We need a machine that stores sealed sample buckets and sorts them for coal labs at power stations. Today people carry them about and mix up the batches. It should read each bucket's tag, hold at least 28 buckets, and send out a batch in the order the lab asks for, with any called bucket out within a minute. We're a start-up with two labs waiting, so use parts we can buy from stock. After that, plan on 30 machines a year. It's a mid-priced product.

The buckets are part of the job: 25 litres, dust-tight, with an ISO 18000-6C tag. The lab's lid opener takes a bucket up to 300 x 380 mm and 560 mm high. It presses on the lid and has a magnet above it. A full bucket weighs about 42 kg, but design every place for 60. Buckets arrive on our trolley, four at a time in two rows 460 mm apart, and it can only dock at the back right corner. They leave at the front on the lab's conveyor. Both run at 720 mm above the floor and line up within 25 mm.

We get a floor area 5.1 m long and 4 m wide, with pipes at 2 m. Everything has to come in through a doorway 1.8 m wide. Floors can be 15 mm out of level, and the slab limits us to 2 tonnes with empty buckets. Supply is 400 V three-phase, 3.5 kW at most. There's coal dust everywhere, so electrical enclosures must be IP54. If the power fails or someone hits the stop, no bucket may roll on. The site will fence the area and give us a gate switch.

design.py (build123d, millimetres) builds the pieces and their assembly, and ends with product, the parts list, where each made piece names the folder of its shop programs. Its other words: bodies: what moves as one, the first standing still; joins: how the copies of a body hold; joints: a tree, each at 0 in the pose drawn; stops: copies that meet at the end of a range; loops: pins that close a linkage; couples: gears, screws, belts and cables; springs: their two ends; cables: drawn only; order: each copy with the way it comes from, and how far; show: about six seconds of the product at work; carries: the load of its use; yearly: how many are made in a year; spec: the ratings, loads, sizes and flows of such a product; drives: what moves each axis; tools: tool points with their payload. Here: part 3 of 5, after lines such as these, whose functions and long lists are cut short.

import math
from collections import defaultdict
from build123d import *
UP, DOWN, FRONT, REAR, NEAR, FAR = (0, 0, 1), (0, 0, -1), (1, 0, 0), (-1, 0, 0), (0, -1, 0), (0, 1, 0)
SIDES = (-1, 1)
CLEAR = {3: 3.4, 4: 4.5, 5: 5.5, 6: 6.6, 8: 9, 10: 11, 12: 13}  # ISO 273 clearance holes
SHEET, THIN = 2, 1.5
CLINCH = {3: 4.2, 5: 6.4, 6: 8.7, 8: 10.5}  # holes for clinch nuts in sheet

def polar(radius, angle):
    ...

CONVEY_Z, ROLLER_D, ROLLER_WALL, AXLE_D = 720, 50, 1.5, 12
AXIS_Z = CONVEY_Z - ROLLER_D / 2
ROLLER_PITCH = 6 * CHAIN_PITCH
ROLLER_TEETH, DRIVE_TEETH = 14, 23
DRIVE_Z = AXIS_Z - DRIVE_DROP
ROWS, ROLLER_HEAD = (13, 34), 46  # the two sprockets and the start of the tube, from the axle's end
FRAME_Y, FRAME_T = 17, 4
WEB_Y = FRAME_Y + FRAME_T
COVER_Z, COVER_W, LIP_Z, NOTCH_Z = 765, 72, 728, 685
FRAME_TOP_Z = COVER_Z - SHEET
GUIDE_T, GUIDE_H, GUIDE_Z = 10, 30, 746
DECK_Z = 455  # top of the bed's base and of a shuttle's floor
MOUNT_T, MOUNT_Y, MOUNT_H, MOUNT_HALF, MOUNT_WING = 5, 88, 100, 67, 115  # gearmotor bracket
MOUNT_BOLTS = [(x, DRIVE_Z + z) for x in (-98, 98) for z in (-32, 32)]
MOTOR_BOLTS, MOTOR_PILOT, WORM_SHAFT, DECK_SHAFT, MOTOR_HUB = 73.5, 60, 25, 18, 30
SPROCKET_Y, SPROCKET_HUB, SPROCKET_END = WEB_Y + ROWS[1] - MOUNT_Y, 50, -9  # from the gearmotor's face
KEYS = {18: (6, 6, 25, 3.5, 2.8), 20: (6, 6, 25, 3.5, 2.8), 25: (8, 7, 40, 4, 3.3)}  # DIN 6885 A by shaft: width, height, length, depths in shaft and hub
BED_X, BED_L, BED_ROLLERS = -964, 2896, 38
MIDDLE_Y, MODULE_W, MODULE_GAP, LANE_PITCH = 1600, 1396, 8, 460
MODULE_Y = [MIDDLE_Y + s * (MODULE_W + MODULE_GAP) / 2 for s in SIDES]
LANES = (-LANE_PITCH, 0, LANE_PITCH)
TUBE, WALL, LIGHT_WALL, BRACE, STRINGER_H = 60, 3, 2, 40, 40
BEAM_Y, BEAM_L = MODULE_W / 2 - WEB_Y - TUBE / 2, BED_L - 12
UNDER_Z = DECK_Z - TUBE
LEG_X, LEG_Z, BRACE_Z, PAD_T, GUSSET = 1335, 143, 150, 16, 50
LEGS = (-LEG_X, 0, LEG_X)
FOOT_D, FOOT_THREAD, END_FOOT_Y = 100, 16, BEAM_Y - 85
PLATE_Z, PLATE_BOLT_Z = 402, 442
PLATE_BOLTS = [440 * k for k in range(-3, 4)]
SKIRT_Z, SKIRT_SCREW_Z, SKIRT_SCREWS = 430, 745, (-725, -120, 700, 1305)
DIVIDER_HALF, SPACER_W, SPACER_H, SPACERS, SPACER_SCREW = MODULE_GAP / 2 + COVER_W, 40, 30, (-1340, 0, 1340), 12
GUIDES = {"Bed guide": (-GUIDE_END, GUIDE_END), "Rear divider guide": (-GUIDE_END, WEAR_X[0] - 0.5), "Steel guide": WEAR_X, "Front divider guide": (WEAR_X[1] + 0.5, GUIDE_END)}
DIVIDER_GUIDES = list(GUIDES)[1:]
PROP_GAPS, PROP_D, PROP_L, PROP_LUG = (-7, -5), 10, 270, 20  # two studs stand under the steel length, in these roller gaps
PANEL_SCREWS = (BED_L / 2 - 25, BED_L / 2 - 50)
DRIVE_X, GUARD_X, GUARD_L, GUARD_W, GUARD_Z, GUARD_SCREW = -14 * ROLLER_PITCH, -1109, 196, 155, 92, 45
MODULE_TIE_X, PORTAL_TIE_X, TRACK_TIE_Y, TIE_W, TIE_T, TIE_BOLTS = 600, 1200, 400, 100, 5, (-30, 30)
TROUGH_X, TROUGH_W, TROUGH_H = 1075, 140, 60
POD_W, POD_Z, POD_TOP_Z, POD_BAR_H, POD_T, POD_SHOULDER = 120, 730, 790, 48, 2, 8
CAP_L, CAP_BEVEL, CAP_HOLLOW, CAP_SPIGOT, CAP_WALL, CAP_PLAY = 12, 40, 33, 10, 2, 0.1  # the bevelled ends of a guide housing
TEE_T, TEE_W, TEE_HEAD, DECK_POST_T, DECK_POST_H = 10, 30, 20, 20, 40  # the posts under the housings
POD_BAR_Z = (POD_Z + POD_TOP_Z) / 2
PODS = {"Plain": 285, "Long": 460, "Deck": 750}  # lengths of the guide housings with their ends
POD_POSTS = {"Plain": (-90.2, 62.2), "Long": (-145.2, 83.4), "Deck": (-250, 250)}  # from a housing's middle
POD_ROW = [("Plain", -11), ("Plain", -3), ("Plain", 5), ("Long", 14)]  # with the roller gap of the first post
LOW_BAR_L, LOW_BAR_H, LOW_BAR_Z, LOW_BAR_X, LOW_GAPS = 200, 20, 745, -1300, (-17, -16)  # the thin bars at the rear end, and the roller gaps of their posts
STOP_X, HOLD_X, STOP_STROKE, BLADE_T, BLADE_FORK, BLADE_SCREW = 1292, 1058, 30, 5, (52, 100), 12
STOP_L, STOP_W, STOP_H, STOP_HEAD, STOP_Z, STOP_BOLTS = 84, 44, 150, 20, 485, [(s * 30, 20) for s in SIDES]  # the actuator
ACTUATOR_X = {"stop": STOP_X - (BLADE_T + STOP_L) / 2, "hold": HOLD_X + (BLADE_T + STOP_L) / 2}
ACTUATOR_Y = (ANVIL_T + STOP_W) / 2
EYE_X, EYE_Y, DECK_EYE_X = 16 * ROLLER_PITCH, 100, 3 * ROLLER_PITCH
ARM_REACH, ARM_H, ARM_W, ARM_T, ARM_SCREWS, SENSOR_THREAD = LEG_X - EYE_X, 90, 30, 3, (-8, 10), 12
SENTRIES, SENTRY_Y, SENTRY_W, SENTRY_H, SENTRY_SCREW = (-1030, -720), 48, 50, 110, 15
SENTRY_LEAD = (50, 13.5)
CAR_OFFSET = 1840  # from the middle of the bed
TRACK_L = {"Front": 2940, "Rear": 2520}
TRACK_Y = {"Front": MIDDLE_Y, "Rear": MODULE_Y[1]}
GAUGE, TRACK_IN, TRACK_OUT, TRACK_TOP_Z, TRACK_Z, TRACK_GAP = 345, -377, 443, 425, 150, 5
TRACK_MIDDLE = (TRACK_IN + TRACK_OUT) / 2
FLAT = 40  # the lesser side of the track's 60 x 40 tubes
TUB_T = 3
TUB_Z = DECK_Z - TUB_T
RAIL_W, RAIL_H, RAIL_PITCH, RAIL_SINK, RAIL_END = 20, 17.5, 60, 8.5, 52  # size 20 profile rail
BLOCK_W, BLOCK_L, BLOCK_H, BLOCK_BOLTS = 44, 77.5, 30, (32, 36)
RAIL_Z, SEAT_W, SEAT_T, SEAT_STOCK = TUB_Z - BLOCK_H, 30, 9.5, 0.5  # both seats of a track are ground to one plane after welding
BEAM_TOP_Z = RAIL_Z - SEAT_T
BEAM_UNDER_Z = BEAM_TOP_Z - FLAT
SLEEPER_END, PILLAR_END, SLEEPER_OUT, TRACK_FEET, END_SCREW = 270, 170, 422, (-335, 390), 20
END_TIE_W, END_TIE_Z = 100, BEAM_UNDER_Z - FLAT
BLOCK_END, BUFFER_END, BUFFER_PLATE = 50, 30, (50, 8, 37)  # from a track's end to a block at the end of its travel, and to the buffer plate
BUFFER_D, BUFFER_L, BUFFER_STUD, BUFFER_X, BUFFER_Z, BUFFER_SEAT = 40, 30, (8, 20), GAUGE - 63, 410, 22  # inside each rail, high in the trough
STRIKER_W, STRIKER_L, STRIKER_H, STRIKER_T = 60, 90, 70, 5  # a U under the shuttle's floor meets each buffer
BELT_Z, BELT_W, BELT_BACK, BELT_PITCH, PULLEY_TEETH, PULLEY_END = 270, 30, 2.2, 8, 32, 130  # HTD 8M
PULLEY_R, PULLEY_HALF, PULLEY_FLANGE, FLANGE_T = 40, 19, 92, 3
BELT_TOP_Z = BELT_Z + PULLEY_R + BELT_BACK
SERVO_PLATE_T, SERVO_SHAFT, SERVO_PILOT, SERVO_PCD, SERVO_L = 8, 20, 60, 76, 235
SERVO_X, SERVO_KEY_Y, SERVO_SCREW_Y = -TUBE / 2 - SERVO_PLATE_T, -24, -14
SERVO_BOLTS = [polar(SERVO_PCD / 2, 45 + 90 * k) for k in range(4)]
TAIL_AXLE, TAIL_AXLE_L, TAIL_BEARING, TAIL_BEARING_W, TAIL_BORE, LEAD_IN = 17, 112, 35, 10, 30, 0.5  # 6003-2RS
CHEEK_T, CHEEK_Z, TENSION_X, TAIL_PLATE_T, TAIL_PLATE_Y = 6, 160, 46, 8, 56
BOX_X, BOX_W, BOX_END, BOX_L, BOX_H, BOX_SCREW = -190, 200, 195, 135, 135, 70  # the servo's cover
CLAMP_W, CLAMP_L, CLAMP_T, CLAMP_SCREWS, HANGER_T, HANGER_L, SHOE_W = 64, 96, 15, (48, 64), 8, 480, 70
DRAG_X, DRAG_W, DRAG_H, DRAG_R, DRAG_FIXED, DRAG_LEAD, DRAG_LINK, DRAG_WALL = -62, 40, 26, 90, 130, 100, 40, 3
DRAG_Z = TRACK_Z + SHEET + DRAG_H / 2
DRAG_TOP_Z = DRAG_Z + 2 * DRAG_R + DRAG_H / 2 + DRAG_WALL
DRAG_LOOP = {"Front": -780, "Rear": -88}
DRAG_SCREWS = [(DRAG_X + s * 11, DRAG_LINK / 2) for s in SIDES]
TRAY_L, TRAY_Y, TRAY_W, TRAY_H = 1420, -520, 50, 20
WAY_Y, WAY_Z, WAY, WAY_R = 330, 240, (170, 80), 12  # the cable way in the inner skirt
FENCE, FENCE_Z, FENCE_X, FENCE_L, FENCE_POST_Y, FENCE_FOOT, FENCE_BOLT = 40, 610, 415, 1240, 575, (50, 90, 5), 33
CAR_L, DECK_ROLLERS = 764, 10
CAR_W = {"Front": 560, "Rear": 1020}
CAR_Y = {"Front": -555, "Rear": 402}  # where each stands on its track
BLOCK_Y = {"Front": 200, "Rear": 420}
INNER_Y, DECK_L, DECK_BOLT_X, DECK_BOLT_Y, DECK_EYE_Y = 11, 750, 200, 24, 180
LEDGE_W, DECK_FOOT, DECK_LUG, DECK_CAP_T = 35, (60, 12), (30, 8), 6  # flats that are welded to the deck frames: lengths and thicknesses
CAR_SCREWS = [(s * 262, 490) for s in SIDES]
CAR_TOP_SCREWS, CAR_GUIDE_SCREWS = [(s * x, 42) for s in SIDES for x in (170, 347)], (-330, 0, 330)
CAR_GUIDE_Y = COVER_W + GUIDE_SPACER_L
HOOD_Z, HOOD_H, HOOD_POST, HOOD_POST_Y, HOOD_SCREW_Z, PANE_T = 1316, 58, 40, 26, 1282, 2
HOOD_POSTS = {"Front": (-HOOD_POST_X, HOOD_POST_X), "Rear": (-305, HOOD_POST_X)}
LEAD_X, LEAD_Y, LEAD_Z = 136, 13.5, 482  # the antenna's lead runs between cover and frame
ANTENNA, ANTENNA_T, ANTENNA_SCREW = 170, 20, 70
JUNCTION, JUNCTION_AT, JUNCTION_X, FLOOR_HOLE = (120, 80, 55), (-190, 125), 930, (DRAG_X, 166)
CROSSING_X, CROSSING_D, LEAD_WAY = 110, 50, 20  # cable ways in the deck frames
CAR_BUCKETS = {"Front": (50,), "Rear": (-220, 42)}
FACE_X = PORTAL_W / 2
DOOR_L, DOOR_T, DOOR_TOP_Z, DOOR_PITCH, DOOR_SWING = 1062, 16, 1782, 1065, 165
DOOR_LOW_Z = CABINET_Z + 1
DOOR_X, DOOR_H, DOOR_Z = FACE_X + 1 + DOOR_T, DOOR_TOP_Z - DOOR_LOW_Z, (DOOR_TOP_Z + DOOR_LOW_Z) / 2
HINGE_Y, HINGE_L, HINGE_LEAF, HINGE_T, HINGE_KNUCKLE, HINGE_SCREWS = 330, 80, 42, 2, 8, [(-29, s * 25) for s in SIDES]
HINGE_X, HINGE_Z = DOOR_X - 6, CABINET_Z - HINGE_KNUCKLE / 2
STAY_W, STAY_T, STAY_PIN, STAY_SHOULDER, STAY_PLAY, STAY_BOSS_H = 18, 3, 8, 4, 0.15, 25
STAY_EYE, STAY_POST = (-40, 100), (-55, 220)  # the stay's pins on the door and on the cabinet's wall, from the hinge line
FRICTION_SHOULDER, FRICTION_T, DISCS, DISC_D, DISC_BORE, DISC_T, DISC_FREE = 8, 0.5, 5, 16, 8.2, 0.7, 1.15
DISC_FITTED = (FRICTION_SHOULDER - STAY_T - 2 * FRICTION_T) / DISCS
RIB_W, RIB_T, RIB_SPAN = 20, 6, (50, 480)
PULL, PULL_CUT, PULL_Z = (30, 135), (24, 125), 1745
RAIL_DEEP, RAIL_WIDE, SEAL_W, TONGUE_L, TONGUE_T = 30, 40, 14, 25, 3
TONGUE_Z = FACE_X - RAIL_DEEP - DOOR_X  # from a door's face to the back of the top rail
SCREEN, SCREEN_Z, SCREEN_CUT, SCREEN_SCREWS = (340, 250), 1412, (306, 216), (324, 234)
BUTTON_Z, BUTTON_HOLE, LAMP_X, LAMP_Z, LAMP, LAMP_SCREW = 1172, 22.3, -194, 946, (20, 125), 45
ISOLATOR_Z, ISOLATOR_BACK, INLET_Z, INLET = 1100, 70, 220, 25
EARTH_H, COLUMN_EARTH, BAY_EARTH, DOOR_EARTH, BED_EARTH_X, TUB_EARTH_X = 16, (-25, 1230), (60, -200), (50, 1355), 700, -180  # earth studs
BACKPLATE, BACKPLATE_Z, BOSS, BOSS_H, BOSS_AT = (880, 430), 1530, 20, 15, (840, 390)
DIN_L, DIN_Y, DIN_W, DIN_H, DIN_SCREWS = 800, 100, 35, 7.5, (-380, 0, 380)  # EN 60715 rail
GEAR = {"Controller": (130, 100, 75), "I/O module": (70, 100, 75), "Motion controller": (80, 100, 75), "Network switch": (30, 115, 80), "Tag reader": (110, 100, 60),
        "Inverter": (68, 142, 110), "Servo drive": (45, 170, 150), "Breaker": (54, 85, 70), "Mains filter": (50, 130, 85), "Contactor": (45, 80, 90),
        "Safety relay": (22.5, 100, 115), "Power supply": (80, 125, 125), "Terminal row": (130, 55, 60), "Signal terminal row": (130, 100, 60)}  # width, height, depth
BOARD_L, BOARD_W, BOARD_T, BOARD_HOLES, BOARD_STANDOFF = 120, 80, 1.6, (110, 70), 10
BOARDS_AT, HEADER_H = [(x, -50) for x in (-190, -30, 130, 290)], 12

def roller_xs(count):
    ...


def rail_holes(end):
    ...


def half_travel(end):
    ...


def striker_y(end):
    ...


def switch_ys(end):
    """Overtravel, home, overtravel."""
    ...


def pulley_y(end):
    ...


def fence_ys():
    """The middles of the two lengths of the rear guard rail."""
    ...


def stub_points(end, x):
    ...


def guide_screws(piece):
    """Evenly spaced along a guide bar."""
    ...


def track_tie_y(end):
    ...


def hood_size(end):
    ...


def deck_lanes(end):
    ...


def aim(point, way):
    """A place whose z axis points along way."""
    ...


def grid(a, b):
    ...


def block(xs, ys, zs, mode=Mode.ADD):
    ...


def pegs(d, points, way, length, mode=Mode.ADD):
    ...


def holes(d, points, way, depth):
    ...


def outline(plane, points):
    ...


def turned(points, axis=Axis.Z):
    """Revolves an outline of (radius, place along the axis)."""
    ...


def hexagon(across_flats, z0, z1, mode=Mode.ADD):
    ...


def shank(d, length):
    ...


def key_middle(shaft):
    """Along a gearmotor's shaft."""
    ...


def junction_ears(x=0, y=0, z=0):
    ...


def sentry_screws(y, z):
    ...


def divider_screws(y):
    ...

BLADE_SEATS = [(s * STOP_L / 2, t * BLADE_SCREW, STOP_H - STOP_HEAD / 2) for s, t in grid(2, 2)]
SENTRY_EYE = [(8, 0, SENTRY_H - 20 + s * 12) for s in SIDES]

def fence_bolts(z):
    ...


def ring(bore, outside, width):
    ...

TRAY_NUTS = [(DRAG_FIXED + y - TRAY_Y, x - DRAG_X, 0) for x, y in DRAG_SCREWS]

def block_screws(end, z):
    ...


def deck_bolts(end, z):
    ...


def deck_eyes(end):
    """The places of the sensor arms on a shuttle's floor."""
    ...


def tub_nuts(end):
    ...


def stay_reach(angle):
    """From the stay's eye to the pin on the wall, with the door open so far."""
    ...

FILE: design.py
def make_door_pull():
    high, wide = PULL_CUT
    with BuildPart() as pull:
        for size, radius, z, amount, mode in ((PULL, 3, 0, 1.5, Mode.ADD), ((high - 0.2, wide - 0.2), 2, 0, -13, Mode.ADD), ((high - 3.4, wide - 3.4), 1, 1.5, -13, Mode.SUBTRACT)):
            with BuildSketch(Plane.XY.offset(z)):
                RectangleRounded(*size, radius)
            extrude(amount=amount, mode=mode)
        pegs(16, [(0, 0, -13)], DOWN, -TONGUE_Z - 13.1)  # the latch's barrel
        holes(10.1, [(0, 0, -11.5)], DOWN, -TONGUE_Z)
        for s in SIDES:  # lips that the fingers hook behind, and barbs
            block((-high / 2, -4), (s * 10, s * (wide / 2 - 2)), (0, 1.5))
            extrude(outline(Plane.XZ, [(s * (high / 2 - 0.2), -THIN), (s * (high / 2 + 0.5), -THIN), (s * (high / 2 - 0.2), -THIN - 4)]), amount=15, both=True)
    return pull.part


def make_latch_spindle():
    """A square key turns it, deep in the pull."""
    with BuildPart() as spindle:
        turned([(0, -9), (7, -9), (7, -11.4), (5, -11.4), (5, TONGUE_Z), (3, TONGUE_Z), (3, TONGUE_Z - 11), (0, TONGUE_Z - 11)])
        block((-3.5, 3.5), (-3.5, 3.5), (-9, -3))
        block((-3.1, 3.1), (-3.1, 3.1), (TONGUE_Z - TONGUE_T + 0.3, TONGUE_Z))
    return spindle.part


def make_latch_tongue():
    with BuildPart() as tongue:
        with BuildSketch():
            with Locations((4.5 - TONGUE_L / 2, 0)):
                RectangleRounded(TONGUE_L + 9, 18, 4)
            Rectangle(6.3, 6.3, mode=Mode.SUBTRACT)
        extrude(amount=-TONGUE_T)
    return tongue.part


def make_hinge_frame_leaf():
    """It lies under the cabinet's floor, and carries the pin along y."""
    r = HINGE_KNUCKLE / 2
    with BuildPart() as leaf:
        block((-HINGE_LEAF, 0), (-HINGE_L / 2, HINGE_L / 2), (r - HINGE_T, r))
        pegs(HINGE_KNUCKLE, [(0, -HINGE_L / 2, 0)], FAR, HINGE_L)
        block((FACE_X - HINGE_X, r), (-15.1, 15.1), (-r, r), Mode.SUBTRACT)
        pegs(4, [(0, -HINGE_L / 2, 0)], FAR, HINGE_L)
        holes(CLEAR[5], [(x, y, 0) for x, y in HINGE_SCREWS], UP, HINGE_KNUCKLE)
    return leaf.part


def make_hinge_door_leaf():
    """It is welded under the door's lower flange."""
    with BuildPart() as leaf:
        block((DOOR_X - DOOR_T + 0.5 - HINGE_X, 1), (-15, 15), (HINGE_KNUCKLE / 2 - HINGE_T, DOOR_LOW_Z - HINGE_Z))
        pegs(HINGE_KNUCKLE, [(0, -15, 0)], FAR, 30)
        holes(4.1, [(0, -HINGE_L / 2, 0)], FAR, HINGE_L)
    return leaf.part


def make_door_rib():
    """It runs up the door, with a lug for the stay."""
    face, (low, high), (x, z) = DOOR_X - THIN - HINGE_X, RIB_SPAN, STAY_EYE
    with BuildPart() as rib:
        extrude(outline(Plane.XZ, [(face, low), (face, high), (face - RIB_W, high), (face - RIB_W, z + 45), (x - 10, z + 10), (x - 10, z - 10), (face - RIB_W, low)]), amount=RIB_T / 2, both=True)
        holes(6, [(x, -RIB_T, z)], FAR, 2 * RIB_T)
    return rib.part


def make_door_stay():
    """A link along x from its eye; the end of its slot meets the pin on the wall when the door hangs open."""
    shut, opened = stay_reach(0).length - 5, stay_reach(DOOR_SWING).length - STAY_PLAY
    with BuildPart() as stay:
        with BuildSketch(Plane.XZ):
            SlotCenterPoint(((opened + 3) / 2, 0), (0, 0), STAY_W)
            SlotCenterPoint(((shut + opened) / 2, 0), (shut, 0), STAY_PIN + 2 * STAY_PLAY, mode=Mode.SUBTRACT)
            Circle(STAY_PIN / 2 + STAY_PLAY, mode=Mode.SUBTRACT)
        extrude(amount=STAY_T / 2, both=True)
    return stay.part


def make_shoulder_screw(shoulder=STAY_SHOULDER):  # DIN 923 M6; it bears on its shoulder at z = 0
    top = shoulder + 3.1
    with BuildPart() as screw:
        turned([(0, top), (6.5, top), (6.5, shoulder), (STAY_PIN / 2, shoulder), (STAY_PIN / 2, 0), *shank(6, 9)])
        block((-6.5, 6.5), (-0.8, 0.8), (top - 1.6, top), Mode.SUBTRACT)
    return screw.part


def make_friction_washer():
    return ring(DISC_BORE, STAY_W, FRICTION_T)


def make_disc_spring():  # as fitted, with its rim on z = 0
    with BuildPart() as disc:
        turned([(DISC_D / 2, 0), (DISC_D / 2, DISC_T), (DISC_BORE / 2, DISC_FITTED), (DISC_BORE / 2, DISC_FITTED - DISC_T)])
    return disc.part


# ---------------------------------------------------------------- Electrics. Each stands on its panel at z = 0.

def make_screen():
    with BuildPart() as screen:
        with BuildSketch():
            RectangleRounded(*SCREEN, 3)
        extrude(amount=8)
        chamfer(screen.edges().group_by(Axis.Z)[-1], 1)
        block((-152, 152), (-114, 114), (7.6, 8), Mode.SUBTRACT)  # the glass, 15 inch
        block((1 - SCREEN_CUT[0] / 2, SCREEN_CUT[0] / 2 - 1), (1 - SCREEN_CUT[1] / 2, SCREEN_CUT[1] / 2 - 1), (-45, 0))
        holes(4, [(x, y, 0) for x, y in grid(*SCREEN_SCREWS)], UP, 6)
    return screen.part


def make_lamp():
    with BuildPart() as lamp:
        with BuildSketch():
            RectangleRounded(*LAMP, 3)
        extrude(amount=7)
        fillet(lamp.edges().group_by(Axis.Z)[-1], 2)
        holes(3, [(0, s * LAMP_SCREW, 0) for s in SIDES], UP, 5.5)
    return lamp.part


def make_switch_bezel():
    """The yellow disc, collar and threaded barrel of a 22 mm switch."""
    with BuildPart() as bezel:
        turned([(0, 0), (9.1, 0), (9.1, 11), (14, 11), (14.75, 10), (14.75, 1.5), (30, 1.5), (30, 0), (11, 0), (11, -13), (0, -13)])
    return bezel.part


def make_contact_block(depth):
    with BuildPart() as contacts:
        turned([(11, -SHEET), (14.5, -SHEET), (14.5, -14), (11, -14)])
        block((-19, 19), (-19, 19), (-depth, -14))
    return contacts.part


def make_mushroom_head():
    with BuildPart() as head:
        turned([(0, 6), (9, 6), (9, 20), (20, 20), (20, 39), (0, 39)])
        fillet(head.edges().group_by(Axis.Z)[-1], 9)
    return head.part


def make_isolator_knob():
    with BuildPart() as knob:
        turned([(0, 0.2), (9, 0.2), (9, 11.2), (17, 11.2), (17, 16), (0, 16)])
        block((-5, 5), (-22, 22), (14, 30))
    return knob.part

def make_gland():
    with BuildPart() as gland:
        hexagon(30, 0, 6)
        turned([(6.5, -10), (INLET / 2, -10), (INLET / 2, 0), (14, 0), (14, 24), (9, 30), (6.5, 30)])
        holes(13, [(0, 0, 0)], UP, 6)
    return gland.part


def make_mains_plug():  # IEC 60309
    with BuildPart() as plug:
        turned([(0, 0), (14, 0), (16, 25), (30, 45), (30, 100), (28, 100), (28, 136), (25, 136), (25, 104), (0, 104)])
        pegs(5, [(*polar(13.25, 72 * k), 104) for k in range(5)], UP, 28)
    return plug.part


def board_screws(z):
    return [(x + u, y + v, z) for x, y in BOARDS_AT for u, v in grid(*BOARD_HOLES)]


def make_backplate():
    with BuildPart() as plate:
        with BuildSketch():
            RectangleRounded(*BACKPLATE, 8)
        extrude(amount=-SHEET)
        holes(CLEAR[6], [(x, y, 0) for x, y in grid(*BOSS_AT)], DOWN, SHEET)
        holes(CLINCH[5], [(x, DIN_Y, 0) for x in DIN_SCREWS], DOWN, SHEET)
        holes(CLINCH[3], board_screws(0), DOWN, SHEET)
    return plate.part


def make_din_rail():
    half = [(12.5, 1), (12.5, DIN_H), (DIN_W / 2, DIN_H), (DIN_W / 2, DIN_H - 1), (13.5, DIN_H - 1), (13.5, 0)]
    with BuildPart() as rail:
        extrude(outline(Plane.YZ, half + [(-y, z) for y, z in half[::-1]]), amount=DIN_L / 2, both=True)
        holes(CLEAR[5], [(x, 0, 0) for x in DIN_SCREWS], UP, 1)
    return rail.part


def make_gear(kind):
    """Control gear that clips on the rail, with a row of terminals on each shoulder."""
    width, height, depth = GEAR[kind]
    count = max(2, int(width // 12))
    with BuildPart() as unit:
        half = [(0, DIN_H), (DIN_W / 2, DIN_H), (DIN_W / 2, DIN_H - 1), (DIN_W / 2 - 0.6, DIN_H - 1), (DIN_W / 2, DIN_H - 3), (DIN_W / 2, 3),
                (height / 2, 3), (height / 2, depth - 16), (height / 2 - 14, depth - 16), (height / 2 - 14, depth), (0, depth)]
        extrude(outline(Plane.YZ, half[1:-1] + [(-y, z) for y, z in half[-2:0:-1]]), amount=width / 2, both=True)
        holes(5, [((k + 0.5 - count / 2) * width / count, s * (height / 2 - 7), depth - 16) for k in range(count) for s in SIDES], DOWN, 4)
    return unit.part


def make_stop_driver_board():
    with BuildPart() as board:
        with BuildSketch():
            RectangleRounded(BOARD_L, BOARD_W, 3)
            with GridLocations(*BOARD_HOLES, 2, 2):
                Circle(1.6, mode=Mode.SUBTRACT)
        extrude(amount=BOARD_T)
    return board.part


# ---------------------------------------------------------------- Where the copies go, and in what order

PLACES, BODIES = defaultdict(list), defaultdict(list, frame=[])
JOINS, JOINTS, COUPLES, DRIVES, STOPS, LOOPS, SPRINGS, TOOLS, CABLES = ([] for _ in range(9))
HERE, TURN, STUDS = Location(), Rot(0, 0, 180), {}


def rounded(vector):
    return [round(v, 4) + 0.0 for v in vector]


def spots(frame, points, way):
    return [frame * aim(point, way) for point in points]


def join(kind, these, those):
    JOINS.extend([a, b, kind] for a in these for b in those)


class Bench:
    """A sub-assembly: its place in the product, the body that it is part of, and its steps in order."""

    def __init__(self, name, at=HERE, body="frame"):
        self.name, self.at, self.body, self.steps = name, at, body, []

    def point(self, *point):
        return rounded((self.at * Pos(*point)).position)

    def way(self, way, frame=HERE):
        return rounded((self.at * frame * Pos(*way)).position - (self.at * frame).position)

    def copies(self, piece, places, body=None):
        names = [f"{piece}-{len(PLACES[piece]) + k + 1}" for k in range(len(places))]
        PLACES[piece] += [self.at * place for place in places]
        BODIES[body or self.body] += names
        return names

    def step(self, names, way, travel, frame=HERE):
        self.steps.append({"put": list(names), "from": self.way(way, frame), "travel": travel})
        return names

    def put(self, piece, places, way=UP, travel=400, frame=HERE, body=None):
        return self.step(self.copies(piece, [frame * place for place in places], body), way, travel, frame)

    def screws(self, piece, points, way, frame=HERE, body=None, travel=60):
        return self.put(piece, spots(HERE, points, way), way, travel, frame, body)

    def lead(self, names, *moves, frame=HERE):
        """Puts in along several straight moves, listed from the place outward."""
        self.steps.append({"put": list(names), "path": [self.way(move, frame) for move in moves]})
        return names

    def within(self, at, body):
        """The same order of steps, seen from a moving body."""
        other = Bench(self.name, self.at * at, body)
        other.steps = self.steps
        return other

    def wind(self, names):
        self.steps.append({"put": names, "in_place": "wound"})

    def fit(self, other, way=UP, travel=400, frame=HERE):
        self.steps.append({"group": other.name, "steps": other.steps})
        self.step(["@" + other.name], way, travel, frame)

    def joint(self, name, kind, at, axis, frame=HERE, **words):
        JOINTS.append({"name": name, "type": kind, "on": self.body, "moves": name, "at": rounded((self.at * frame * Pos(*at)).position), "axis": self.way(axis, frame), **words})


def sides(width):
    """The near and the far outer face of a conveyor."""
    return Pos(0, -width / 2), TURN * Pos(0, -width / 2)


def fit_wheel(bench, piece, shaft, key_y, screw_y, place, body):
    """Keys a sprocket or pulley on its shaft. The set screw bears on the key, and gets threadlocker like all screws of rollers, drives and shuttles."""
    width, height, _, depth, _ = KEYS[shaft]
    length = 10 if shaft == WORM_SHAFT else 12
    bench.put(f"Key {width}x{height}", [Pos(0, key_y, shaft / 2 - depth)], UP, 60, place, body)
    wheel = bench.put(piece, [HERE], NEAR, 80, place, body)
    bench.screws(f"Set screw M6x{length}", [(0, screw_y, shaft / 2 - depth + height + length)], UP, place, body)
    return wheel


def fit_gearmotor(bench, name, side, x, kind, rating, way):
    """Gearmotor, bracket and sprocket, bolted through the slots of a side frame."""
    unit, shaft = Bench(name + " unit", bench.at * side * Pos(x, MOUNT_Y, DRIVE_Z), bench.body), WORM_SHAFT if kind == "Worm" else DECK_SHAFT
    pair = unit.step(unit.copies(f"{kind} gearmotor", [HERE]) + unit.copies(f"{kind} gearmotor shaft", [HERE], name), UP, 100)
    nuts = [(u, WEB_Y + MOUNT_T, z - DRIVE_Z) for u, z in MOUNT_BOLTS]
    unit.step(with_nuts(unit, "Motor bracket", Pos(0, -MOUNT_Y, 0), (nuts, FAR, 8))[0], NEAR, 120)
    unit.screws("Cap screw M8x16", [(u, -MOUNT_T, z) for u, z in grid(MOTOR_BOLTS, MOTOR_BOLTS)], NEAR)
    sprocket = fit_wheel(unit, f"{kind} drive sprocket", shaft, key_middle(shaft), SPROCKET_END - 9, HERE, name)
    bench.fit(unit, way, 600, side)
    bench.screws("Flange bolt M8x16", [(x + u, FRAME_Y, z) for u, z in MOUNT_BOLTS], NEAR, side)
    bench.joint(name, "hinge", (x, MOUNT_Y, DRIVE_Z), FAR, side)
    DRIVES.append({"joint": name, "by": pair, "brake": True, **rating})
    return sprocket[0]


def fit_rollers(bench, name, side, pieces, way, travel):
    count = len(pieces)
    rollers, places = [], [side * Pos(x, WEB_Y, AXIS_Z) for x in roller_xs(count)]
    for k, (piece, place) in enumerate(zip(pieces, places)):
        rollers += bench.copies(piece, [place], f"{name} roller {k + 1}")
        bench.step([rollers[-1], *bench.copies(piece + " axle", [place])], way, travel, side)
        bench.joint(f"{name} roller {k + 1}", "hinge", (0, 0, 0), FAR, place)
    bench.screws("Hex bolt M8x16", [(x, FRAME_Y, AXIS_Z) for x in roller_xs(count)], NEAR, side)
    return rollers


def fit_chains(bench, name, side, rollers, drive_x, sprocket):
    """The drive chain turns two rollers; loops on alternate sprockets hand the drive on both ways."""
    gaps, joint = roller_xs(len(rollers) - 1), lambda k: f"{name} roller {k + 1}"
    first = gaps.index(min(gaps, key=lambda x: abs(x - drive_x)))
    chains = []
    for k, x in enumerate(gaps):
        chains += bench.copies("Drive chain" if k == first else "Chain loop", [side * Pos(x, WEB_Y + ROWS[(k - first + 1) % 2], AXIS_Z)])
        if k == first:
            COUPLES.extend({"follows": joint(n), "drive": name, "ratio": DRIVE_TEETH / ROLLER_TEETH, "between": [rollers[n], sprocket], "belt": chains[-1]} for n in (k, k + 1))
    for k in [*range(first + 1, len(gaps)), *range(first - 1, -1, -1)]:
        led, leading = (k + 1, k) if k > first else (k, k + 1)
        COUPLES.append({"follows": joint(led), "drive": joint(leading), "ratio": 1, "between": [rollers[led], rollers[leading]], "belt": chains[k]})
    bench.wind(chains)


def fit_nuts(bench, tube, points, way, d=5, frame=HERE):
    join("crimp", [tube], bench.screws(f"Rivet nut M{d}", points, way, frame, travel=30))


def clinch(bench, sheet, points, way, d=5, kind="Clinch nut"):
    """Presses nuts into the back of a sheet, which faces along way."""
    join("press", sheet, bench.screws(f"{kind} M{d}", points, way, travel=15))


def with_nuts(bench, piece, place, *rows):
    """A sheet that gets its clinch nuts before it is fitted; each row is points, a way and a size. Gives the group and the sheet's copy."""
    unit = Bench(f"{piece.lower()} {len(PLACES[piece]) + 1} with nuts", bench.at * place, bench.body)
    sheet = unit.put(piece, [HERE])
    for row in rows:
        clinch(unit, sheet, *row)
    bench.steps.append({"group": unit.name, "steps": unit.steps})
    return ["@" + unit.name], sheet


def weld_stud(bench, name, copy, point, way):
    """An earth stud; it is masked when its weldment is coated."""
    STUDS[name] = bench.at * aim(point, way)
    join("weld", [copy], bench.screws("Earth stud", [point], way, travel=25))


def fit_sensor(bench, place, sensor, screw, sideways=False):
    bench.lead(bench.copies("Sensor arm", [place]), (0, 0, 5), (-70 * sideways, 0, 400 * (not sideways)), frame=place)
    bench.screws(screw, [(x, 0, ARM_T) for x in ARM_SCREWS], UP, place)
    bench.screws(sensor, [(-ARM_REACH, 0, ARM_H)], UP, place, travel=80)
    bench.screws("Thin nut M12x1", [(-ARM_REACH, 0, ARM_H)], UP, place)


def fit_rub_bars(bench, piece, screw, places, screw_xs, screw_y, z):
    for s, flip in ((1, HERE), (-1, Rot(180, 0, 0))):
        bench.put(piece, [place * Pos(0, 0, z) * flip * Pos(0, POD_W / 2) for place in places], UP, 100)
        bench.screws(screw, [(place * Pos(x, s * screw_y, z)).position for place in places for x in screw_xs], (0, s, 0), travel=30)


def fit_pods(bench, kind, places):
    for place in places:
        pod = Bench(f"{kind.lower()} guide {len(PLACES[kind + ' guide housing']) + 1}", bench.at * place * Pos(0, 0, POD_Z), bench.body)
        housing = pod.put(f"{kind} guide housing", [HERE])
        for turn in (HERE, TURN):
            join("glue", housing, pod.put("Guide end", [Pos(PODS[kind] / 2 - CAP_L, 0)], FRONT, 30, turn))
        bench.fit(pod, UP, 100)
    fit_rub_bars(bench, f"{kind} rub bar", "Button screw M5x20", places, POD_POSTS[kind], POD_W / 2 + GUIDE_T - 4, POD_BAR_Z)


def props(number, z):
    """The places of the studs under a steel guide, on the inner beam of a module."""
    return [(gap * ROLLER_PITCH, -SIDES[number] * (MODULE_W / 2 - COVER_W - GUIDE_T / 2), z) for gap in PROP_GAPS]


def fit_feet(bench, kind, points, pad_z):
    bench.put("Nut M16", [Pos(x, y, pad_z - PAD_T - 14.8) for x, y in points], DOWN, 100)
    bench.put(f"{kind} levelling foot", [Pos(x, y, 0) for x, y in points], DOWN, 160)


def fit_junction(bench, place, screw):
    bench.put("Junction box", [HERE], UP, 400, place)
    bench.screws(screw, junction_ears(z=4), UP, place)


def weld_module_base(bench, number):
    middle = DECK_Z - TUBE / 2
    beams = bench.put("Bed beam", [Pos(0, -BEAM_Y, middle)])
    crosses = bench.put("Cross beam", [(TURN if x < 0 else HERE) * Pos(abs(x), 0, middle) for x in LEGS], FAR, 100)
    beams += bench.put("Bed beam", [TURN * Pos(0, -BEAM_Y, middle)], FAR, 100)
    join("weld", beams, crosses)
    for y in (-LANE_PITCH / 2, LANE_PITCH / 2):
        stringers = bench.put("Stringer", [Pos(s * LEG_X / 2, y, DECK_Z - STRINGER_H / 2) * Rot(0, 0, 90 - 90 * s) for s in SIDES], UP, 100)
        join("weld", stringers[:1], crosses[:2])
        join("weld", stringers[1:], crosses[1:])
        for kind, gap in POD_ROW:
            for x in POD_POSTS[kind]:
                place = Pos(gap * ROLLER_PITCH + x - POD_POSTS[kind][0], y, DECK_Z)
                join("weld", bench.put("Guide post", [place], UP, 100), [stringers[gap > 0]])
        join("weld", bench.put("End post", [Pos(gap * ROLLER_PITCH, y, DECK_Z) for gap in LOW_GAPS], UP, 100), stringers[:1])
        if y < 0:
            weld_stud(bench, f"module {number + 1}", stringers[1], (BED_EARTH_X, y, DECK_Z), UP)
    for cross, turn in zip(crosses[::2], (TURN, HERE)):
        join("weld", [cross], bench.put("Stop anvil", [Pos(LEG_X, y, DECK_Z) for y in LANES], UP, 100, turn))
    join("weld", [beams[1 - number]], bench.put("Prop lug", [Pos(*point) for point in props(number, DECK_Z)], UP, 50))
    braces = []
    for x in LEGS:
        legs = bench.put("Leg", [Pos(x, s * BEAM_Y, (UNDER_Z + LEG_Z) / 2) for s in SIDES], DOWN, 100)
        brace = bench.put("Leg brace", [Pos(x, 0, BRACE_Z + BRACE / 2)], DOWN, 100)
        join("weld", legs, brace)
        braces += brace
        for s, leg, beam in zip(SIDES, legs, beams):
            join("weld", [leg], [beam])
            join("weld", brace if x else [leg], bench.put("Foot pad", [Pos(x, s * END_FOOT_Y, BRACE_Z) if x else Pos(x, s * BEAM_Y, LEG_Z)], DOWN, 100))
            low = bench.put("Gusset", [Pos(x, s * (BEAM_Y - TUBE / 2), BRACE_Z + BRACE) * Rot(0, 0, -90 * s)], FRONT, 60)
            join("weld", low, [leg, *brace])
            for t in SIDES if x == 0 else (-x // LEG_X,):
                high = bench.put("Gusset", [Pos(x + t * TUBE / 2, s * BEAM_Y, UNDER_Z) * Rot(180, 0, 90 - 90 * t)], (0, s, 0), 60)
                join("weld", high, [leg, beam])
    join("weld", bench.put("Cable trough", [Pos(TROUGH_X, 0, UNDER_Z - TROUGH_H) * Rot(0, 0, 90)], DOWN, 400), beams)
    for stringer, cross, brace, turn in zip(stringers, crosses[::2], braces[::2], (TURN, HERE)):
        fit_nuts(bench, stringer, junction_ears(JUNCTION_X, 0, DECK_Z), UP, 5, Pos(0, LANE_PITCH / 2) * turn)
        fit_nuts(bench, cross, [(LEG_X + x, y + EYE_Y, DECK_Z) for y in LANES for x in ARM_SCREWS], UP, 5, turn)
        fit_nuts(bench, brace, [(LEG_X, s * TRACK_TIE_Y + y, BRACE_Z) for s in SIDES for y in TIE_BOLTS], DOWN, 6, turn)
    for s, beam in zip(SIDES, beams):
        ties = (PORTAL_TIE_X,) if s == SIDES[number] else (-MODULE_TIE_X, MODULE_TIE_X)
        under = [x + u for x in ties for u in TIE_BOLTS] + [GUARD_X + t * GUARD_SCREW for t in SIDES if s < 0]
        fit_nuts(bench, beam, [(x, s * (BEAM_Y + TUBE / 2), PLATE_BOLT_Z) for x in PLATE_BOLTS], (0, s, 0), 6)
        fit_nuts(bench, beam, [(t * x, s * BEAM_Y, DECK_Z) for t in SIDES for x in PANEL_SCREWS], UP, 6)
        fit_nuts(bench, beam, [(x, s * BEAM_Y, UNDER_Z) for x in under], DOWN, 6)


def actuator_place(s, y, kind):
    """At the end s of the lane at y. Every actuator hangs on the far face of its anvil."""
    return Pos(s * ACTUATOR_X[kind], y + ACTUATOR_Y, STOP_Z)


def fit_stop(bench, name, place, toward):
    """An actuator, with its blade on the end of the head that faces toward."""
    unit = Bench(name + " unit", bench.at * place)
    pair = unit.step(unit.copies("Stop actuator", [HERE]) + unit.copies("Stop slide", [HERE], name), UP, 100)
    unit.put("Stop blade", [Pos(toward * (STOP_L + BLADE_T) / 2, -ACTUATOR_Y)], (toward, 0, 0), 30, body=name)
    unit.screws("Cap screw M6x16", [(x + toward * BLADE_T, y, z) for x, y, z in BLADE_SEATS if x * toward > 0], (toward, 0, 0), body=name)
    bench.fit(unit, UP, 400)
    bench.screws("Cap screw M6x55", [(x, STOP_W / 2, z) for x, z in STOP_BOLTS], FAR, place)
    bench.joint(name, "slide", (0, 0, STOP_H), UP, place, range=[0, STOP_STROKE])
    DRIVES.append({"joint": name, "by": pair, "rated": 100, "peak": 100, "speed": 60, "brake": False})


def fit_guide(bench, piece, frame, side, y):
    """A guide bar on the lip at y, which faces along side."""
    screw = "Dark sunk screw M5x16" if piece == "Steel guide" else "Sunk screw M5x16"
    bench.put(piece, [Pos(sum(GUIDES[piece]) / 2, side * y, GUIDE_Z) * Rot(90 - 90 * side, 0, 0)], UP, 100, frame)
    bench.screws(screw, [(x, side * (y + GUIDE_T), GUIDE_Z) for x in guide_screws(piece)], (0, side, 0), frame, travel=30)


def fit_sentries(bench, side):
    for place in [side * Pos(x, SENTRY_Y, COVER_Z) for x in SENTRIES]:
        bench.put("Lead grommet", [Pos(SENTRY_LEAD[0], SENTRY_LEAD[1] - SENTRY_Y, -SHEET)], UP, 30, place)
        bench.put("Photocell post", [HERE], UP, 100, place)
        bench.screws("Button screw M5x8", [(s * SENTRY_SCREW, -17, SHEET) for s in SIDES], UP, place)
        bench.put("Block photocell", [HERE], UP, 100, place)
        bench.screws("Cap screw M3x8", [(x, -SHEET, z) for x, _, z in SENTRY_EYE], NEAR, place)


def build_module(number):
    name = f"module {number + 1}"
    bench, (near, far) = Bench(name + " bed", Pos(BED_X, MODULE_Y[number])), sides(MODULE_W)
    outer = (near, far)[number]
    weld_module_base(bench, number)
    fit_feet(bench, "Bed", [(0, s * BEAM_Y) for s in SIDES], LEG_Z)
    fit_feet(bench, "Bed", grid(2 * LEG_X, 2 * END_FOOT_Y), BRACE_Z)
    plate = Bench(name + " outer plate", bench.at * outer)
    join("weld", plate.put("Side plate", [HERE]), plate.screws("Boss", [(x, SHEET, SKIRT_SCREW_Z) for x in SKIRT_SCREWS], NEAR))
    bench.fit(plate, NEAR, 100, outer)
    bench.put("Side plate", [HERE], NEAR, 100, (far, near)[number])
    for side in (near, far):
        bench.screws("Hex bolt M6x16", [(x, FRAME_Y, PLATE_BOLT_Z) for x in PLATE_BOLTS], NEAR, side)
    sprocket = fit_gearmotor(bench, name, near, DRIVE_X, "Worm", {"rated": 140, "peak": 210, "speed": 210}, UP)
    for end, turn, outward in (("front", HERE, 1), ("rear", TURN, -1)):
        bench.put("Bed end panel", [Pos(BED_L / 2, 0, 0)], FRONT, 150, turn)
        bench.screws("Cap screw M6x16", [(x, s * BEAM_Y, DECK_Z + SHEET) for s in SIDES for x in PANEL_SCREWS], UP, turn)
        fit_junction(bench, Pos(0, LANE_PITCH / 2) * turn * Pos(JUNCTION_X, 0, DECK_Z), "Cap screw M5x16")
        for k, y in enumerate(LANES):
            fit_sensor(bench, Pos(0, y) * turn * Pos(LEG_X, EYE_Y, DECK_Z), "Lane photocell", "Cap screw M5x16")
            for kind, toward in (("stop", outward), ("hold", -outward)):
                fit_stop(bench, f"{end} {kind} {3 * number + k + 1}", actuator_place(outward, y, kind), toward)
    bench.screws("Guide prop", props(number, GUIDE_Z - GUIDE_H / 2), UP)
    bench.screws("Nut M10", props(number, DECK_Z + PROP_LUG), UP, travel=300)
    guard = Bench(name + " guard", bench.at * near * Pos(GUARD_X, WEB_Y + TUBE))
    join("weld", guard.put("Motor guard", [HERE]), guard.put("Guard back", [HERE], FAR, 50))
    bench.fit(guard, DOWN, 400)
    bench.screws("Button screw M6x16", [(GUARD_X + s * GUARD_SCREW, WEB_Y + TUBE / 2, UNDER_Z - THIN) for s in SIDES], DOWN, near)
    rollers = fit_rollers(bench, name, near, ["Heavy roller" if abs(x - DRIVE_X) < ROLLER_PITCH else "Bed roller" for x in roller_xs(BED_ROLLERS)], UP, 150)
    bench.screws("Hex bolt M8x16", [(x, FRAME_Y, AXIS_Z) for x in roller_xs(BED_ROLLERS)], NEAR, far)
    fit_chains(bench, name, near, rollers, DRIVE_X, sprocket)
    for kind in ("Plain", "Long"):
        fit_pods(bench, kind, [Pos(gap * ROLLER_PITCH - POD_POSTS[kind][0], s * LANE_PITCH / 2) for k, gap in POD_ROW if k == kind for s in SIDES])
    fit_rub_bars(bench, "Short rub bar", "Sunk screw M5x20", [Pos(LOW_BAR_X, s * LANE_PITCH / 2) for s in SIDES], [gap * ROLLER_PITCH - LOW_BAR_X for gap in LOW_GAPS], POD_W / 2 + GUIDE_T, LOW_BAR_Z)
    sensed = number == 0
    nuts = [([(x, COVER_W - SHEET, GUIDE_Z) for x in guide_screws("Bed guide")], NEAR)] + [(sentry_screws(0, FRAME_TOP_Z), DOWN)] * sensed
    bench.lead(with_nuts(bench, "Sensor skirt" if sensed else "Bed skirt", outer, *nuts)[0], (0, 0, 3), (0, -40, 0), (0, 0, 400), frame=outer)
    bench.screws("Button screw M6x10", [(x, 0, SKIRT_SCREW_Z) for x in SKIRT_SCREWS], NEAR, outer)
    fit_guide(bench, "Bed guide", outer, 1, COVER_W)
    if sensed:
        fit_sentries(bench, outer)
    return bench


def fit_divider(bench):
    """Spacers tie the modules' inner side plates together, and carry the divider."""
    middle = Pos(BED_X, MIDDLE_Y)
    bench.put("Divider spacer", [Pos(x, 0, FRAME_TOP_Z) for x in SPACERS], UP, 60, middle)
    for s in SIDES:
        bench.screws("Hex bolt M8x16", [(x, s * (MODULE_GAP / 2 + WEB_Y), SKIRT_SCREW_Z) for x in SPACERS], (0, s, 0), middle)
    nuts = [(divider_screws(s * (DIVIDER_HALF - SHEET)), (0, -s, 0)) for s in SIDES] + [(sentry_screws(MODULE_GAP / 2, FRAME_TOP_Z), DOWN)]
    bench.step(with_nuts(bench, "Divider", middle, *nuts)[0], UP, 200)
    bench.screws("Button screw M6x10", [(x + SPACER_SCREW, 0, COVER_Z) for x in SPACERS], UP, middle)
    for s in SIDES:
        for piece in DIVIDER_GUIDES:
            fit_guide(bench, piece, middle, s, DIVIDER_HALF)
    fit_sentries(bench, middle * Pos(0, MODULE_GAP / 2))


def way_y(slot):
    """Where a cable on its way to a track runs along the second module."""
    return MODULE_Y[1] - 385 + 12 * slot


def weld_track(bench, end):
    half, low = TRACK_L[end] / 2, TRACK_Z + FLAT / 2
    sills = bench.put(f"{end} sill", [Pos(x, 0, low) for x in (-GAUGE, 0, GAUGE)])
    sleeper_ys = (SLEEPER_END - half, 0, half - SLEEPER_END)
    sleepers = bench.put("Sleeper", [Pos(0, y, low - FLAT) for y in sleeper_ys], DOWN, 100)
    join("weld", sills, sleepers)
    for y, sleeper in zip(sleeper_ys, sleepers):
        join("weld", [sleeper], bench.put("Foot pad", [Pos(x, y, TRACK_Z - FLAT) for x in TRACK_FEET], DOWN, 60))
    group, guide = with_nuts(bench, "Chain tray", Pos(DRAG_X, TRAY_Y, TRACK_Z) * Rot(0, 0, 90), (TRAY_NUTS, DOWN))
    bench.step(group, UP, 100)
    join("weld", guide, sleepers[:2])
    tail = Pos(0, -pulley_y(end), BELT_Z)
    plates = bench.put("Servo plate", [servo_place(end)], REAR, 100) + bench.put("Tail plate", [tail], UP, 100)
    cheeks = bench.put("Tail cheek", [tail * Pos(s * (TUBE + CHEEK_T) / 2, 0) for s in SIDES], UP, 200)
    join("weld", plates + cheeks, [sills[1]])
    join("weld", cheeks, plates[1:])
    ties = bench.put("End tie", [Pos(0, s * (half - TRACK_GAP - END_TIE_W / 2), END_TIE_Z + FLAT / 2) for s in SIDES], UP, 100)
    join("weld", ties[:1], plates[1:])
    join("weld", ties[1:], plates[:1])
    beams = []
    for s, sill in zip(SIDES, sills[::2]):
        pillars = bench.put("Pillar", [Pos(s * GAUGE, k * (half - PILLAR_END) / 2, (BEAM_UNDER_Z + TRACK_Z + FLAT) / 2) for k in (-2, -1, 1, 2)], UP, 100)
        beams += bench.put(f"{end} rail beam", [Pos(s * GAUGE, 0, BEAM_TOP_Z - FLAT / 2)], UP, 100)
        join("weld", pillars, [sill, beams[-1]])
        seat = bench.put(f"{end} rail seat", [Pos(s * GAUGE, 0, RAIL_Z)], UP, 100)
        buffers = bench.put("Buffer plate", [Pos(s * GAUGE, t * (half - BUFFER_END + BUFFER_PLATE[1] / 2), BEAM_TOP_Z) * Rot(0, 0, 90 - 90 * s) for t in SIDES], UP, 100)
        join("weld", beams[-1:], ties + seat + buffers)
        for tie, plate in zip(ties, buffers):
            join("weld", [tie], [plate])
    join("weld", beams[1:], bench.put("Skirt stub", [Pos(*point) for point in stub_points(end, TRACK_OUT - SHEET)], FRONT, 100))
    if end == "Rear":
        join("weld", beams[1:], bench.put("Fence stub", [Pos(*point) for point in fence_bolts(TRACK_TOP_Z - SHEET)], FRONT, 100))
    join("weld", bench.put(f"{end} inner skirt", [HERE], REAR, 100), [sills[0], beams[0]])
    weld_stud(bench, f"{end} track", sills[0], (-GAUGE, abs(way_y(7) - TRACK_Y[end]), TRACK_Z + FLAT), UP)
    bench.put("Way edge strip", [Pos(TRACK_IN, WAY_Y, WAY_Z) * Rot(0, 0, -90)], REAR, 30)
    for x, sill in zip((-GAUGE, 0, GAUGE), sills):
        fit_nuts(bench, sill, [(x, s * y, TRACK_Z) for s in SIDES for y in [half - END_SCREW] + [track_tie_y(end) + v for v in TIE_BOLTS if x < 0]], DOWN)
    fit_nuts(bench, sills[2], [(GAUGE + x, y, TRACK_Z + FLAT) for y in switch_ys(end) for x in ARM_SCREWS], UP)
    fit_nuts(bench, ties[1], servo_cover_screws(end, BEAM_UNDER_Z), UP)
    fit_feet(bench, "Track", [(x, y) for x in TRACK_FEET for y in sleeper_ys], TRACK_Z - FLAT)


def servo_place(end):
    return Pos(SERVO_X, pulley_y(end), BELT_Z) * Rot(0, 0, 90)


def servo_cover_screws(end, z):
    return [(BOX_X + s * BOX_SCREW, TRACK_L[end] / 2 - TRACK_GAP - 0.75 * END_TIE_W, z) for s in SIDES]


def fit_rails(bench, end, name):
    """Rails, blocks and buffers. The blocks are pushed aside for the screws that they hide. Gives the outer rail's buffers."""
    half, screw_z = half_travel(end), RAIL_Z + RAIL_H - RAIL_SINK
    for s in SIDES:
        ys = [CAR_Y[end] + t * BLOCK_Y[end] for t in SIDES]
        buffers = [bench.lead(bench.copies("Buffer", [aim((s * BUFFER_X, t * (TRACK_L[end] / 2 - BUFFER_END), BUFFER_Z), (0, -t, 0))]), (0, -30 * t, 0), (0, 0, 80))[0] for t in SIDES]
        rail = bench.copies(f"{end} rail", [Pos(s * GAUGE, 0, RAIL_Z)])
        blocks = bench.copies(f"{end} rail block", [Pos(s * GAUGE, y, RAIL_Z) for y in ys], name)
        bench.step(rail + blocks, UP, 100)
        hidden = [y for y in rail_holes(end) if min(abs(y - at) for at in ys) < BLOCK_L / 2 + 6]
        bench.screws("Cap screw M5x16", [(s * GAUGE, y, screw_z) for y in rail_holes(end) if y not in hidden], UP)
        bench.screws("Cap screw M5x16", [(s * GAUGE, y, screw_z) for y in hidden], UP)
        bench.steps[-1]["aside"] = {copy: bench.way((0, 100, 0)) for copy in blocks}
    bench.joint(name, "slide", (0, CAR_Y[end], TUB_Z), FAR, range=[t * half - CAR_Y[end] for t in SIDES])
    return buffers


def fit_belt_drive(bench, end, name):
    place, wheel, drum = servo_place(end), f"{end.lower()} pulley", f"{end.lower()} tail drum"
    pair = bench.lead(bench.copies("Servo motor", [place]) + bench.copies("Servo shaft", [place], wheel), (-41, 0, 0), (0, -250, 0), (0, 0, 400))
    bench.screws("Cap screw M6x16", [(x, -SERVO_PLATE_T, z) for x, z in SERVO_BOLTS], NEAR, place)
    pulley = fit_wheel(bench, "Drive pulley", SERVO_SHAFT, SERVO_KEY_Y, SERVO_SCREW_Y, place, wheel)
    bench.joint(wheel, "hinge", (0, SERVO_X, 0), FAR, place)
    DRIVES.append({"joint": name, "by": pair, "rated": 840, "peak": 1400, "speed": 400, "brake": True})

    middle = Pos(0, -pulley_y(end), BELT_Z)
    tail = Bench(drum + " unit", bench.at * middle * Rot(0, 90, 0))
    shell = tail.put("Tail drum", [HERE], body=drum)
    for s, flip in ((1, HERE), (-1, Rot(180, 0, 0))):
        seat = [flip * Pos(0, 0, PULLEY_HALF - TAIL_BEARING_W)]
        rings = tail.step(tail.copies("Bearing outer ring", seat, drum) + tail.copies("Bearing inner ring", seat), (0, 0, s), 40)
        join("press", shell, rings[:1])
    tail.put("Tail axle", [HERE], UP, 130)
    for s, flip in ((1, HERE), (-1, Rot(180, 0, 0))):
        tail.put("Tail sleeve", [flip * Pos(0, 0, PULLEY_HALF)], (0, 0, s), 60)
    bench.fit(tail, FAR, 120)
    for s in SIDES:
        bench.lead(bench.copies("Nut M8", [middle * aim((s * TENSION_X, -TAIL_PLATE_Y, 0), FAR)]), (100 * s, 0, 0), (0, 0, -200))
    bench.screws("Hex bolt M8x70", [(s * TENSION_X, -TAIL_PLATE_Y - TAIL_PLATE_T, 0) for s in SIDES], NEAR, middle, travel=90)
    bench.joint(drum, "hinge", (0, 0, 0), REAR, middle)
    belt = bench.copies(f"{end} belt", [Pos(0, 0, BELT_Z)])
    bench.wind(belt)
    COUPLES.append({"follows": drum, "drive": wheel, "between": shell + pulley, "belt": belt[0]})
    return wheel, pulley[0], belt[0]


def fit_deck_frame(deck, kind, place):
    frame = Bench(f"{kind.lower()} deck frame {len(PLACES[kind + ' deck frame']) + 1} welded", deck.at * place, deck.body)
    plate = frame.put(f"{kind} deck frame", [HERE])
    join("weld", plate, frame.put("Deck foot", [Pos(s * DECK_BOLT_X, 0, DECK_Z + DECK_FOOT[1]) for s in SIDES], FAR, 50))
    if kind == "Outer":
        join("weld", plate, frame.put("Deck cap", [Pos(0, 0, FRAME_TOP_Z)], FAR, 50))  # in stitches, which keep the plate straight
        clinch(frame, plate, [(x, WEB_Y, z) for x, z in CAR_SCREWS], FAR, 6)
        grommet, x, z = "Frame grommet", LEAD_X, LEAD_Z
    else:
        join("weld", plate, frame.put("Deck lug", [Pos(x, 0, POD_Z) for x in POD_POSTS["Deck"]], FAR, 50))
        grommet, x, z = "Crossing grommet", CROSSING_X, DRIVE_Z
    deck.fit(frame, NEAR, 100, place)
    deck.put(grommet, spots(HERE, [(s * x, FRAME_Y, z) for s in SIDES], FAR), NEAR, 30, place)


def fit_deck(car, end, name, side, other, other_kind):
    deck = Bench(name + " unit", car.at, car.body)
    fit_deck_frame(deck, "Outer", side)
    sprocket = fit_gearmotor(deck, name, side, 0, "Deck", {"rated": 12.5, "peak": 20, "speed": 276}, FAR)
    rollers = fit_rollers(deck, name, side, [f"{end} roller"] * DECK_ROLLERS, FAR, 100)
    fit_deck_frame(deck, other_kind, other)
    deck.screws("Hex bolt M8x16", [(x, FRAME_Y, AXIS_Z) for x in roller_xs(DECK_ROLLERS)], NEAR, other)
    fit_chains(deck, name, side, rollers, 0, sprocket)
    car.fit(deck, UP, 400)

def fit_hood(car, end):
    for side, s in zip(sides(CAR_W[end]), (1, -1)):
        car.screws("Standoff M6x15", [(x, FRAME_Y, z) for x, z in CAR_SCREWS], NEAR, side)
        cover = Bench(f"{car.body} cover {s}", car.at * side, car.body)
        shell = cover.put("Shuttle cover", [HERE])
        clinch(cover, shell, [(x, COVER_W - SHEET, GUIDE_Z) for x in CAR_GUIDE_SCREWS], NEAR)
        posts = cover.put("Hood post", [Pos(s * x, HOOD_POST_Y, COVER_Z) for x in HOOD_POSTS[end]], UP, 100)
        join("weld", shell, posts)
        for post, x in zip(posts, HOOD_POSTS[end]):
            fit_nuts(cover, post, [(s * x, HOOD_POST_Y - HOOD_POST / 2, HOOD_SCREW_Z)], NEAR)
        if end == "Rear" or s < 0:
            cover.put("Lead grommet", [Pos(s * LEAD_X, LEAD_Y, COVER_Z - SHEET)], DOWN, 30)
        cover.put("Guide spacer", spots(HERE, [(x, COVER_W, GUIDE_Z) for x in CAR_GUIDE_SCREWS], FAR), FAR, 50)
        cover.put("Shuttle guide", [Pos(0, CAR_GUIDE_Y, GUIDE_Z)], FAR, 50)
        cover.screws("Sunk screw M5x60", [(x, CAR_GUIDE_Y + GUIDE_T, GUIDE_Z) for x in CAR_GUIDE_SCREWS], FAR, travel=80)
        car.fit(cover, UP, 400)
        car.screws("Button screw M6x10", [(x, 0, z) for x, z in CAR_SCREWS], NEAR, side)
        car.screws("Button screw M5x10", [(x, y, COVER_Z) for x, y in CAR_TOP_SCREWS], UP, side)
    hood = Bench(car.body + " hood", car.at * Pos(sum(HOOD_POSTS[end]) / 2, 0, HOOD_Z), car.body)
    shell, seats = hood.put(f"{end} hood", [HERE]), [(s * ANTENNA_SCREW, y) for y in deck_lanes(end) for s in SIDES]
    join("weld", shell, hood.put("Boss", [Pos(x, y, -THIN) for x, y in seats], DOWN, 80))
    hood.put("Antenna", [Pos(0, y, -THIN - BOSS_H) for y in deck_lanes(end)], DOWN, 80)
    hood.screws("Cap screw M6x30", [(x, y, -THIN - BOSS_H - ANTENNA_T) for x, y in seats], DOWN)
    join("glue", shell, hood.put(f"{end} pane", [HERE], UP, 30))
    car.fit(hood, UP, 100)
    for s in SIDES:
        car.screws("Bright button screw M5x12", [(x, s * hood_size(end)[1] / 2, HOOD_SCREW_Z) for x in HOOD_POSTS[end]], (0, s, 0))


def motor_box_y(end):
    """The middle of a deck motor's terminal box, from the middle of its shuttle."""
    return CAR_W[end] / 2 - MOUNT_Y - 135


def track_place(end):
    return Pos(BED_X, TRACK_Y[end]) * (HERE if end == "Front" else TURN) * Pos(CAR_OFFSET, 0)


def build_track(end):
    name, half = f"{end.lower()} shuttle", TRACK_L[end] / 2
    bench = Bench(f"{end.lower()} track", track_place(end))
    weld_track(bench, end)
    buffers = fit_rails(bench, end, name)
    wheel, pulley, belt = fit_belt_drive(bench, end, name)
    for y in switch_ys(end):
        fit_sensor(bench, Pos(GAUGE, y, TRACK_Z + FLAT), "Proximity switch", "Cap screw M5x16", sideways=True)
    bench.put("Servo cover", [Pos(BOX_X, half - BOX_END, BEAM_UNDER_Z + THIN)], UP, 200)
    bench.screws("Button screw M5x12", servo_cover_screws(end, BEAM_UNDER_Z + THIN), UP)
    links = bench.copies(f"{end} cable chain", [Pos(DRAG_X, DRAG_LOOP[end], DRAG_Z + DRAG_R)])
    bench.step(links + bench.copies(f"{end} chain end", [Pos(DRAG_X, CAR_Y[end] + DRAG_LEAD, DRAG_TOP_Z)], name), UP, 300)
    bench.screws("Button screw M5x8", [(x, DRAG_FIXED + y, TRACK_Z + SHEET + DRAG_WALL) for x, y in DRAG_SCREWS], UP)

    car = bench.within(Pos(0, CAR_Y[end]), name)
    tub = Bench(name + " tub", car.at, name)
    shell = tub.put(f"{end} tub", [HERE])
    clinch(tub, shell, tub_nuts(end), DOWN)
    weld_stud(tub, name, shell[0], (TUB_EARTH_X, -motor_box_y(end), DECK_Z), UP)
    web = tub.put("Belt hanger", [HERE], DOWN, 50)
    join("weld", web, tub.put("Belt shoe", [Pos(0, 0, BELT_TOP_Z)], DOWN, 50))
    join("weld", shell, web + tub.put("Chain hanger", [Pos(0, DRAG_LEAD + DRAG_LINK / 2)], DOWN, 50) + tub.put("Switch vane", [HERE], DOWN, 50))
    strikers = tub.put("Striker", [Pos(s * BUFFER_X, t * striker_y(end), TUB_Z - STRIKER_H / 2) * Rot(0, 0, 90 - 90 * t) for s in SIDES for t in SIDES], DOWN, 50)
    join("weld", shell, strikers)
    STOPS.extend({"joint": name, "at": t * half_travel(end) - CAR_Y[end], "between": [striker, buffer]} for t, striker, buffer in zip(SIDES, strikers[2:], buffers))
    tub.put("Grommet", [Pos(*FLOOR_HOLE, TUB_Z)], UP, 40)
    fit_junction(tub, Pos(*JUNCTION_AT, DECK_Z), "Cap screw M5x10")
    for eye in deck_eyes(end):
        fit_sensor(tub, eye, "Lane photocell", "Cap screw M5x10")
    car.fit(tub, UP, 300)
    car.screws("Cap screw M5x8", block_screws(end, DECK_Z), UP)
    clamp = car.lead(car.copies("Belt clamp", [Pos(0, 0, BELT_TOP_Z)]), (0, 0, -10), (120, 0, 0), (0, 0, -220))
    car.screws("Cap screw M6x20", [(x, y, BELT_TOP_Z + HANGER_T) for x, y in grid(*CLAMP_SCREWS)], UP, travel=200)
    car.screws("Button screw M5x6", [(x, DRAG_LEAD + y, DRAG_TOP_Z + TUB_T) for x, y in DRAG_SCREWS], UP, travel=200)
    COUPLES.append({"follows": wheel, "drive": name, "ratio": 360 / (PULLEY_TEETH * BELT_PITCH), "between": [pulley, clamp[0]], "belt": belt})
    near, far = sides(CAR_W[end])
    if end == "Front":
        fit_deck(car, end, "front deck", near, far, "Outer")
    else:
        for k, (side, turn) in enumerate(((near, TURN), (far, HERE))):
            fit_deck(car, end, f"rear deck {k + 1}", side, turn * Pos(0, INNER_Y - FRAME_Y), "Inner")
        car.put("Deck guide post", [Pos(x, 0, POD_Z) for x in POD_POSTS["Deck"]], UP, 100)
        car.screws("Cap screw M6x50", [(x, s * (INNER_Y + DECK_BOLT_Y), POD_Z + DECK_POST_H) for x in POD_POSTS["Deck"] for s in SIDES], UP)
        fit_pods(car, "Deck", [HERE])
    car.screws("Hex bolt M8x16", deck_bolts(end, TUB_Z), DOWN)
    fit_hood(car, end)
    TOOLS.append({"on": shell[0], "at": car.point(0, 0, CONVEY_Z), "payload_kg": 60 * len(CAR_BUCKETS[end]) * len(deck_lanes(end))})

    bench.put(f"{end} outer skirt", [HERE], FRONT, 100)
    if end == "Rear":
        for k, y in enumerate(fence_ys()):
            fence, post_z = Bench(f"fence {k + 1}", bench.at * Pos(FENCE_X, y)), (FENCE_Z - FENCE + TRACK_TOP_Z + FENCE_FOOT[2]) / 2
            rail = fence.put("Fence rail", [Pos(0, 0, FENCE_Z - FENCE / 2)])
            for t in SIDES:
                post = fence.put("Fence post", [Pos(0, t * FENCE_POST_Y, post_z)], DOWN, 50)
                join("weld", post, rail + fence.put("Fence foot", [Pos(0, t * FENCE_POST_Y, TRACK_TOP_Z)], DOWN, 50))
                join("press", rail, fence.screws("Tube plug", [(0, t * FENCE_L / 2, FENCE_Z - FENCE / 2)], (0, t, 0)))
            bench.fit(fence, FRONT, 100)
        bench.screws("Hex bolt M6x20", fence_bolts(TRACK_TOP_Z + FENCE_FOOT[2]), UP)
    bench.screws("Hex bolt M8x16", stub_points(end, TRACK_OUT), FRONT)
    for s, turn in ((1, HERE), (-1, TURN)):
        bench.put("Track end skirt", [Pos(TRACK_MIDDLE, s * half) * turn], (0, s, 0), 80)
        bench.screws("Button screw M5x12", [(x, s * (half - END_SCREW), TRACK_Z - SHEET) for x in (-GAUGE, 0, GAUGE)], DOWN)
    return bench
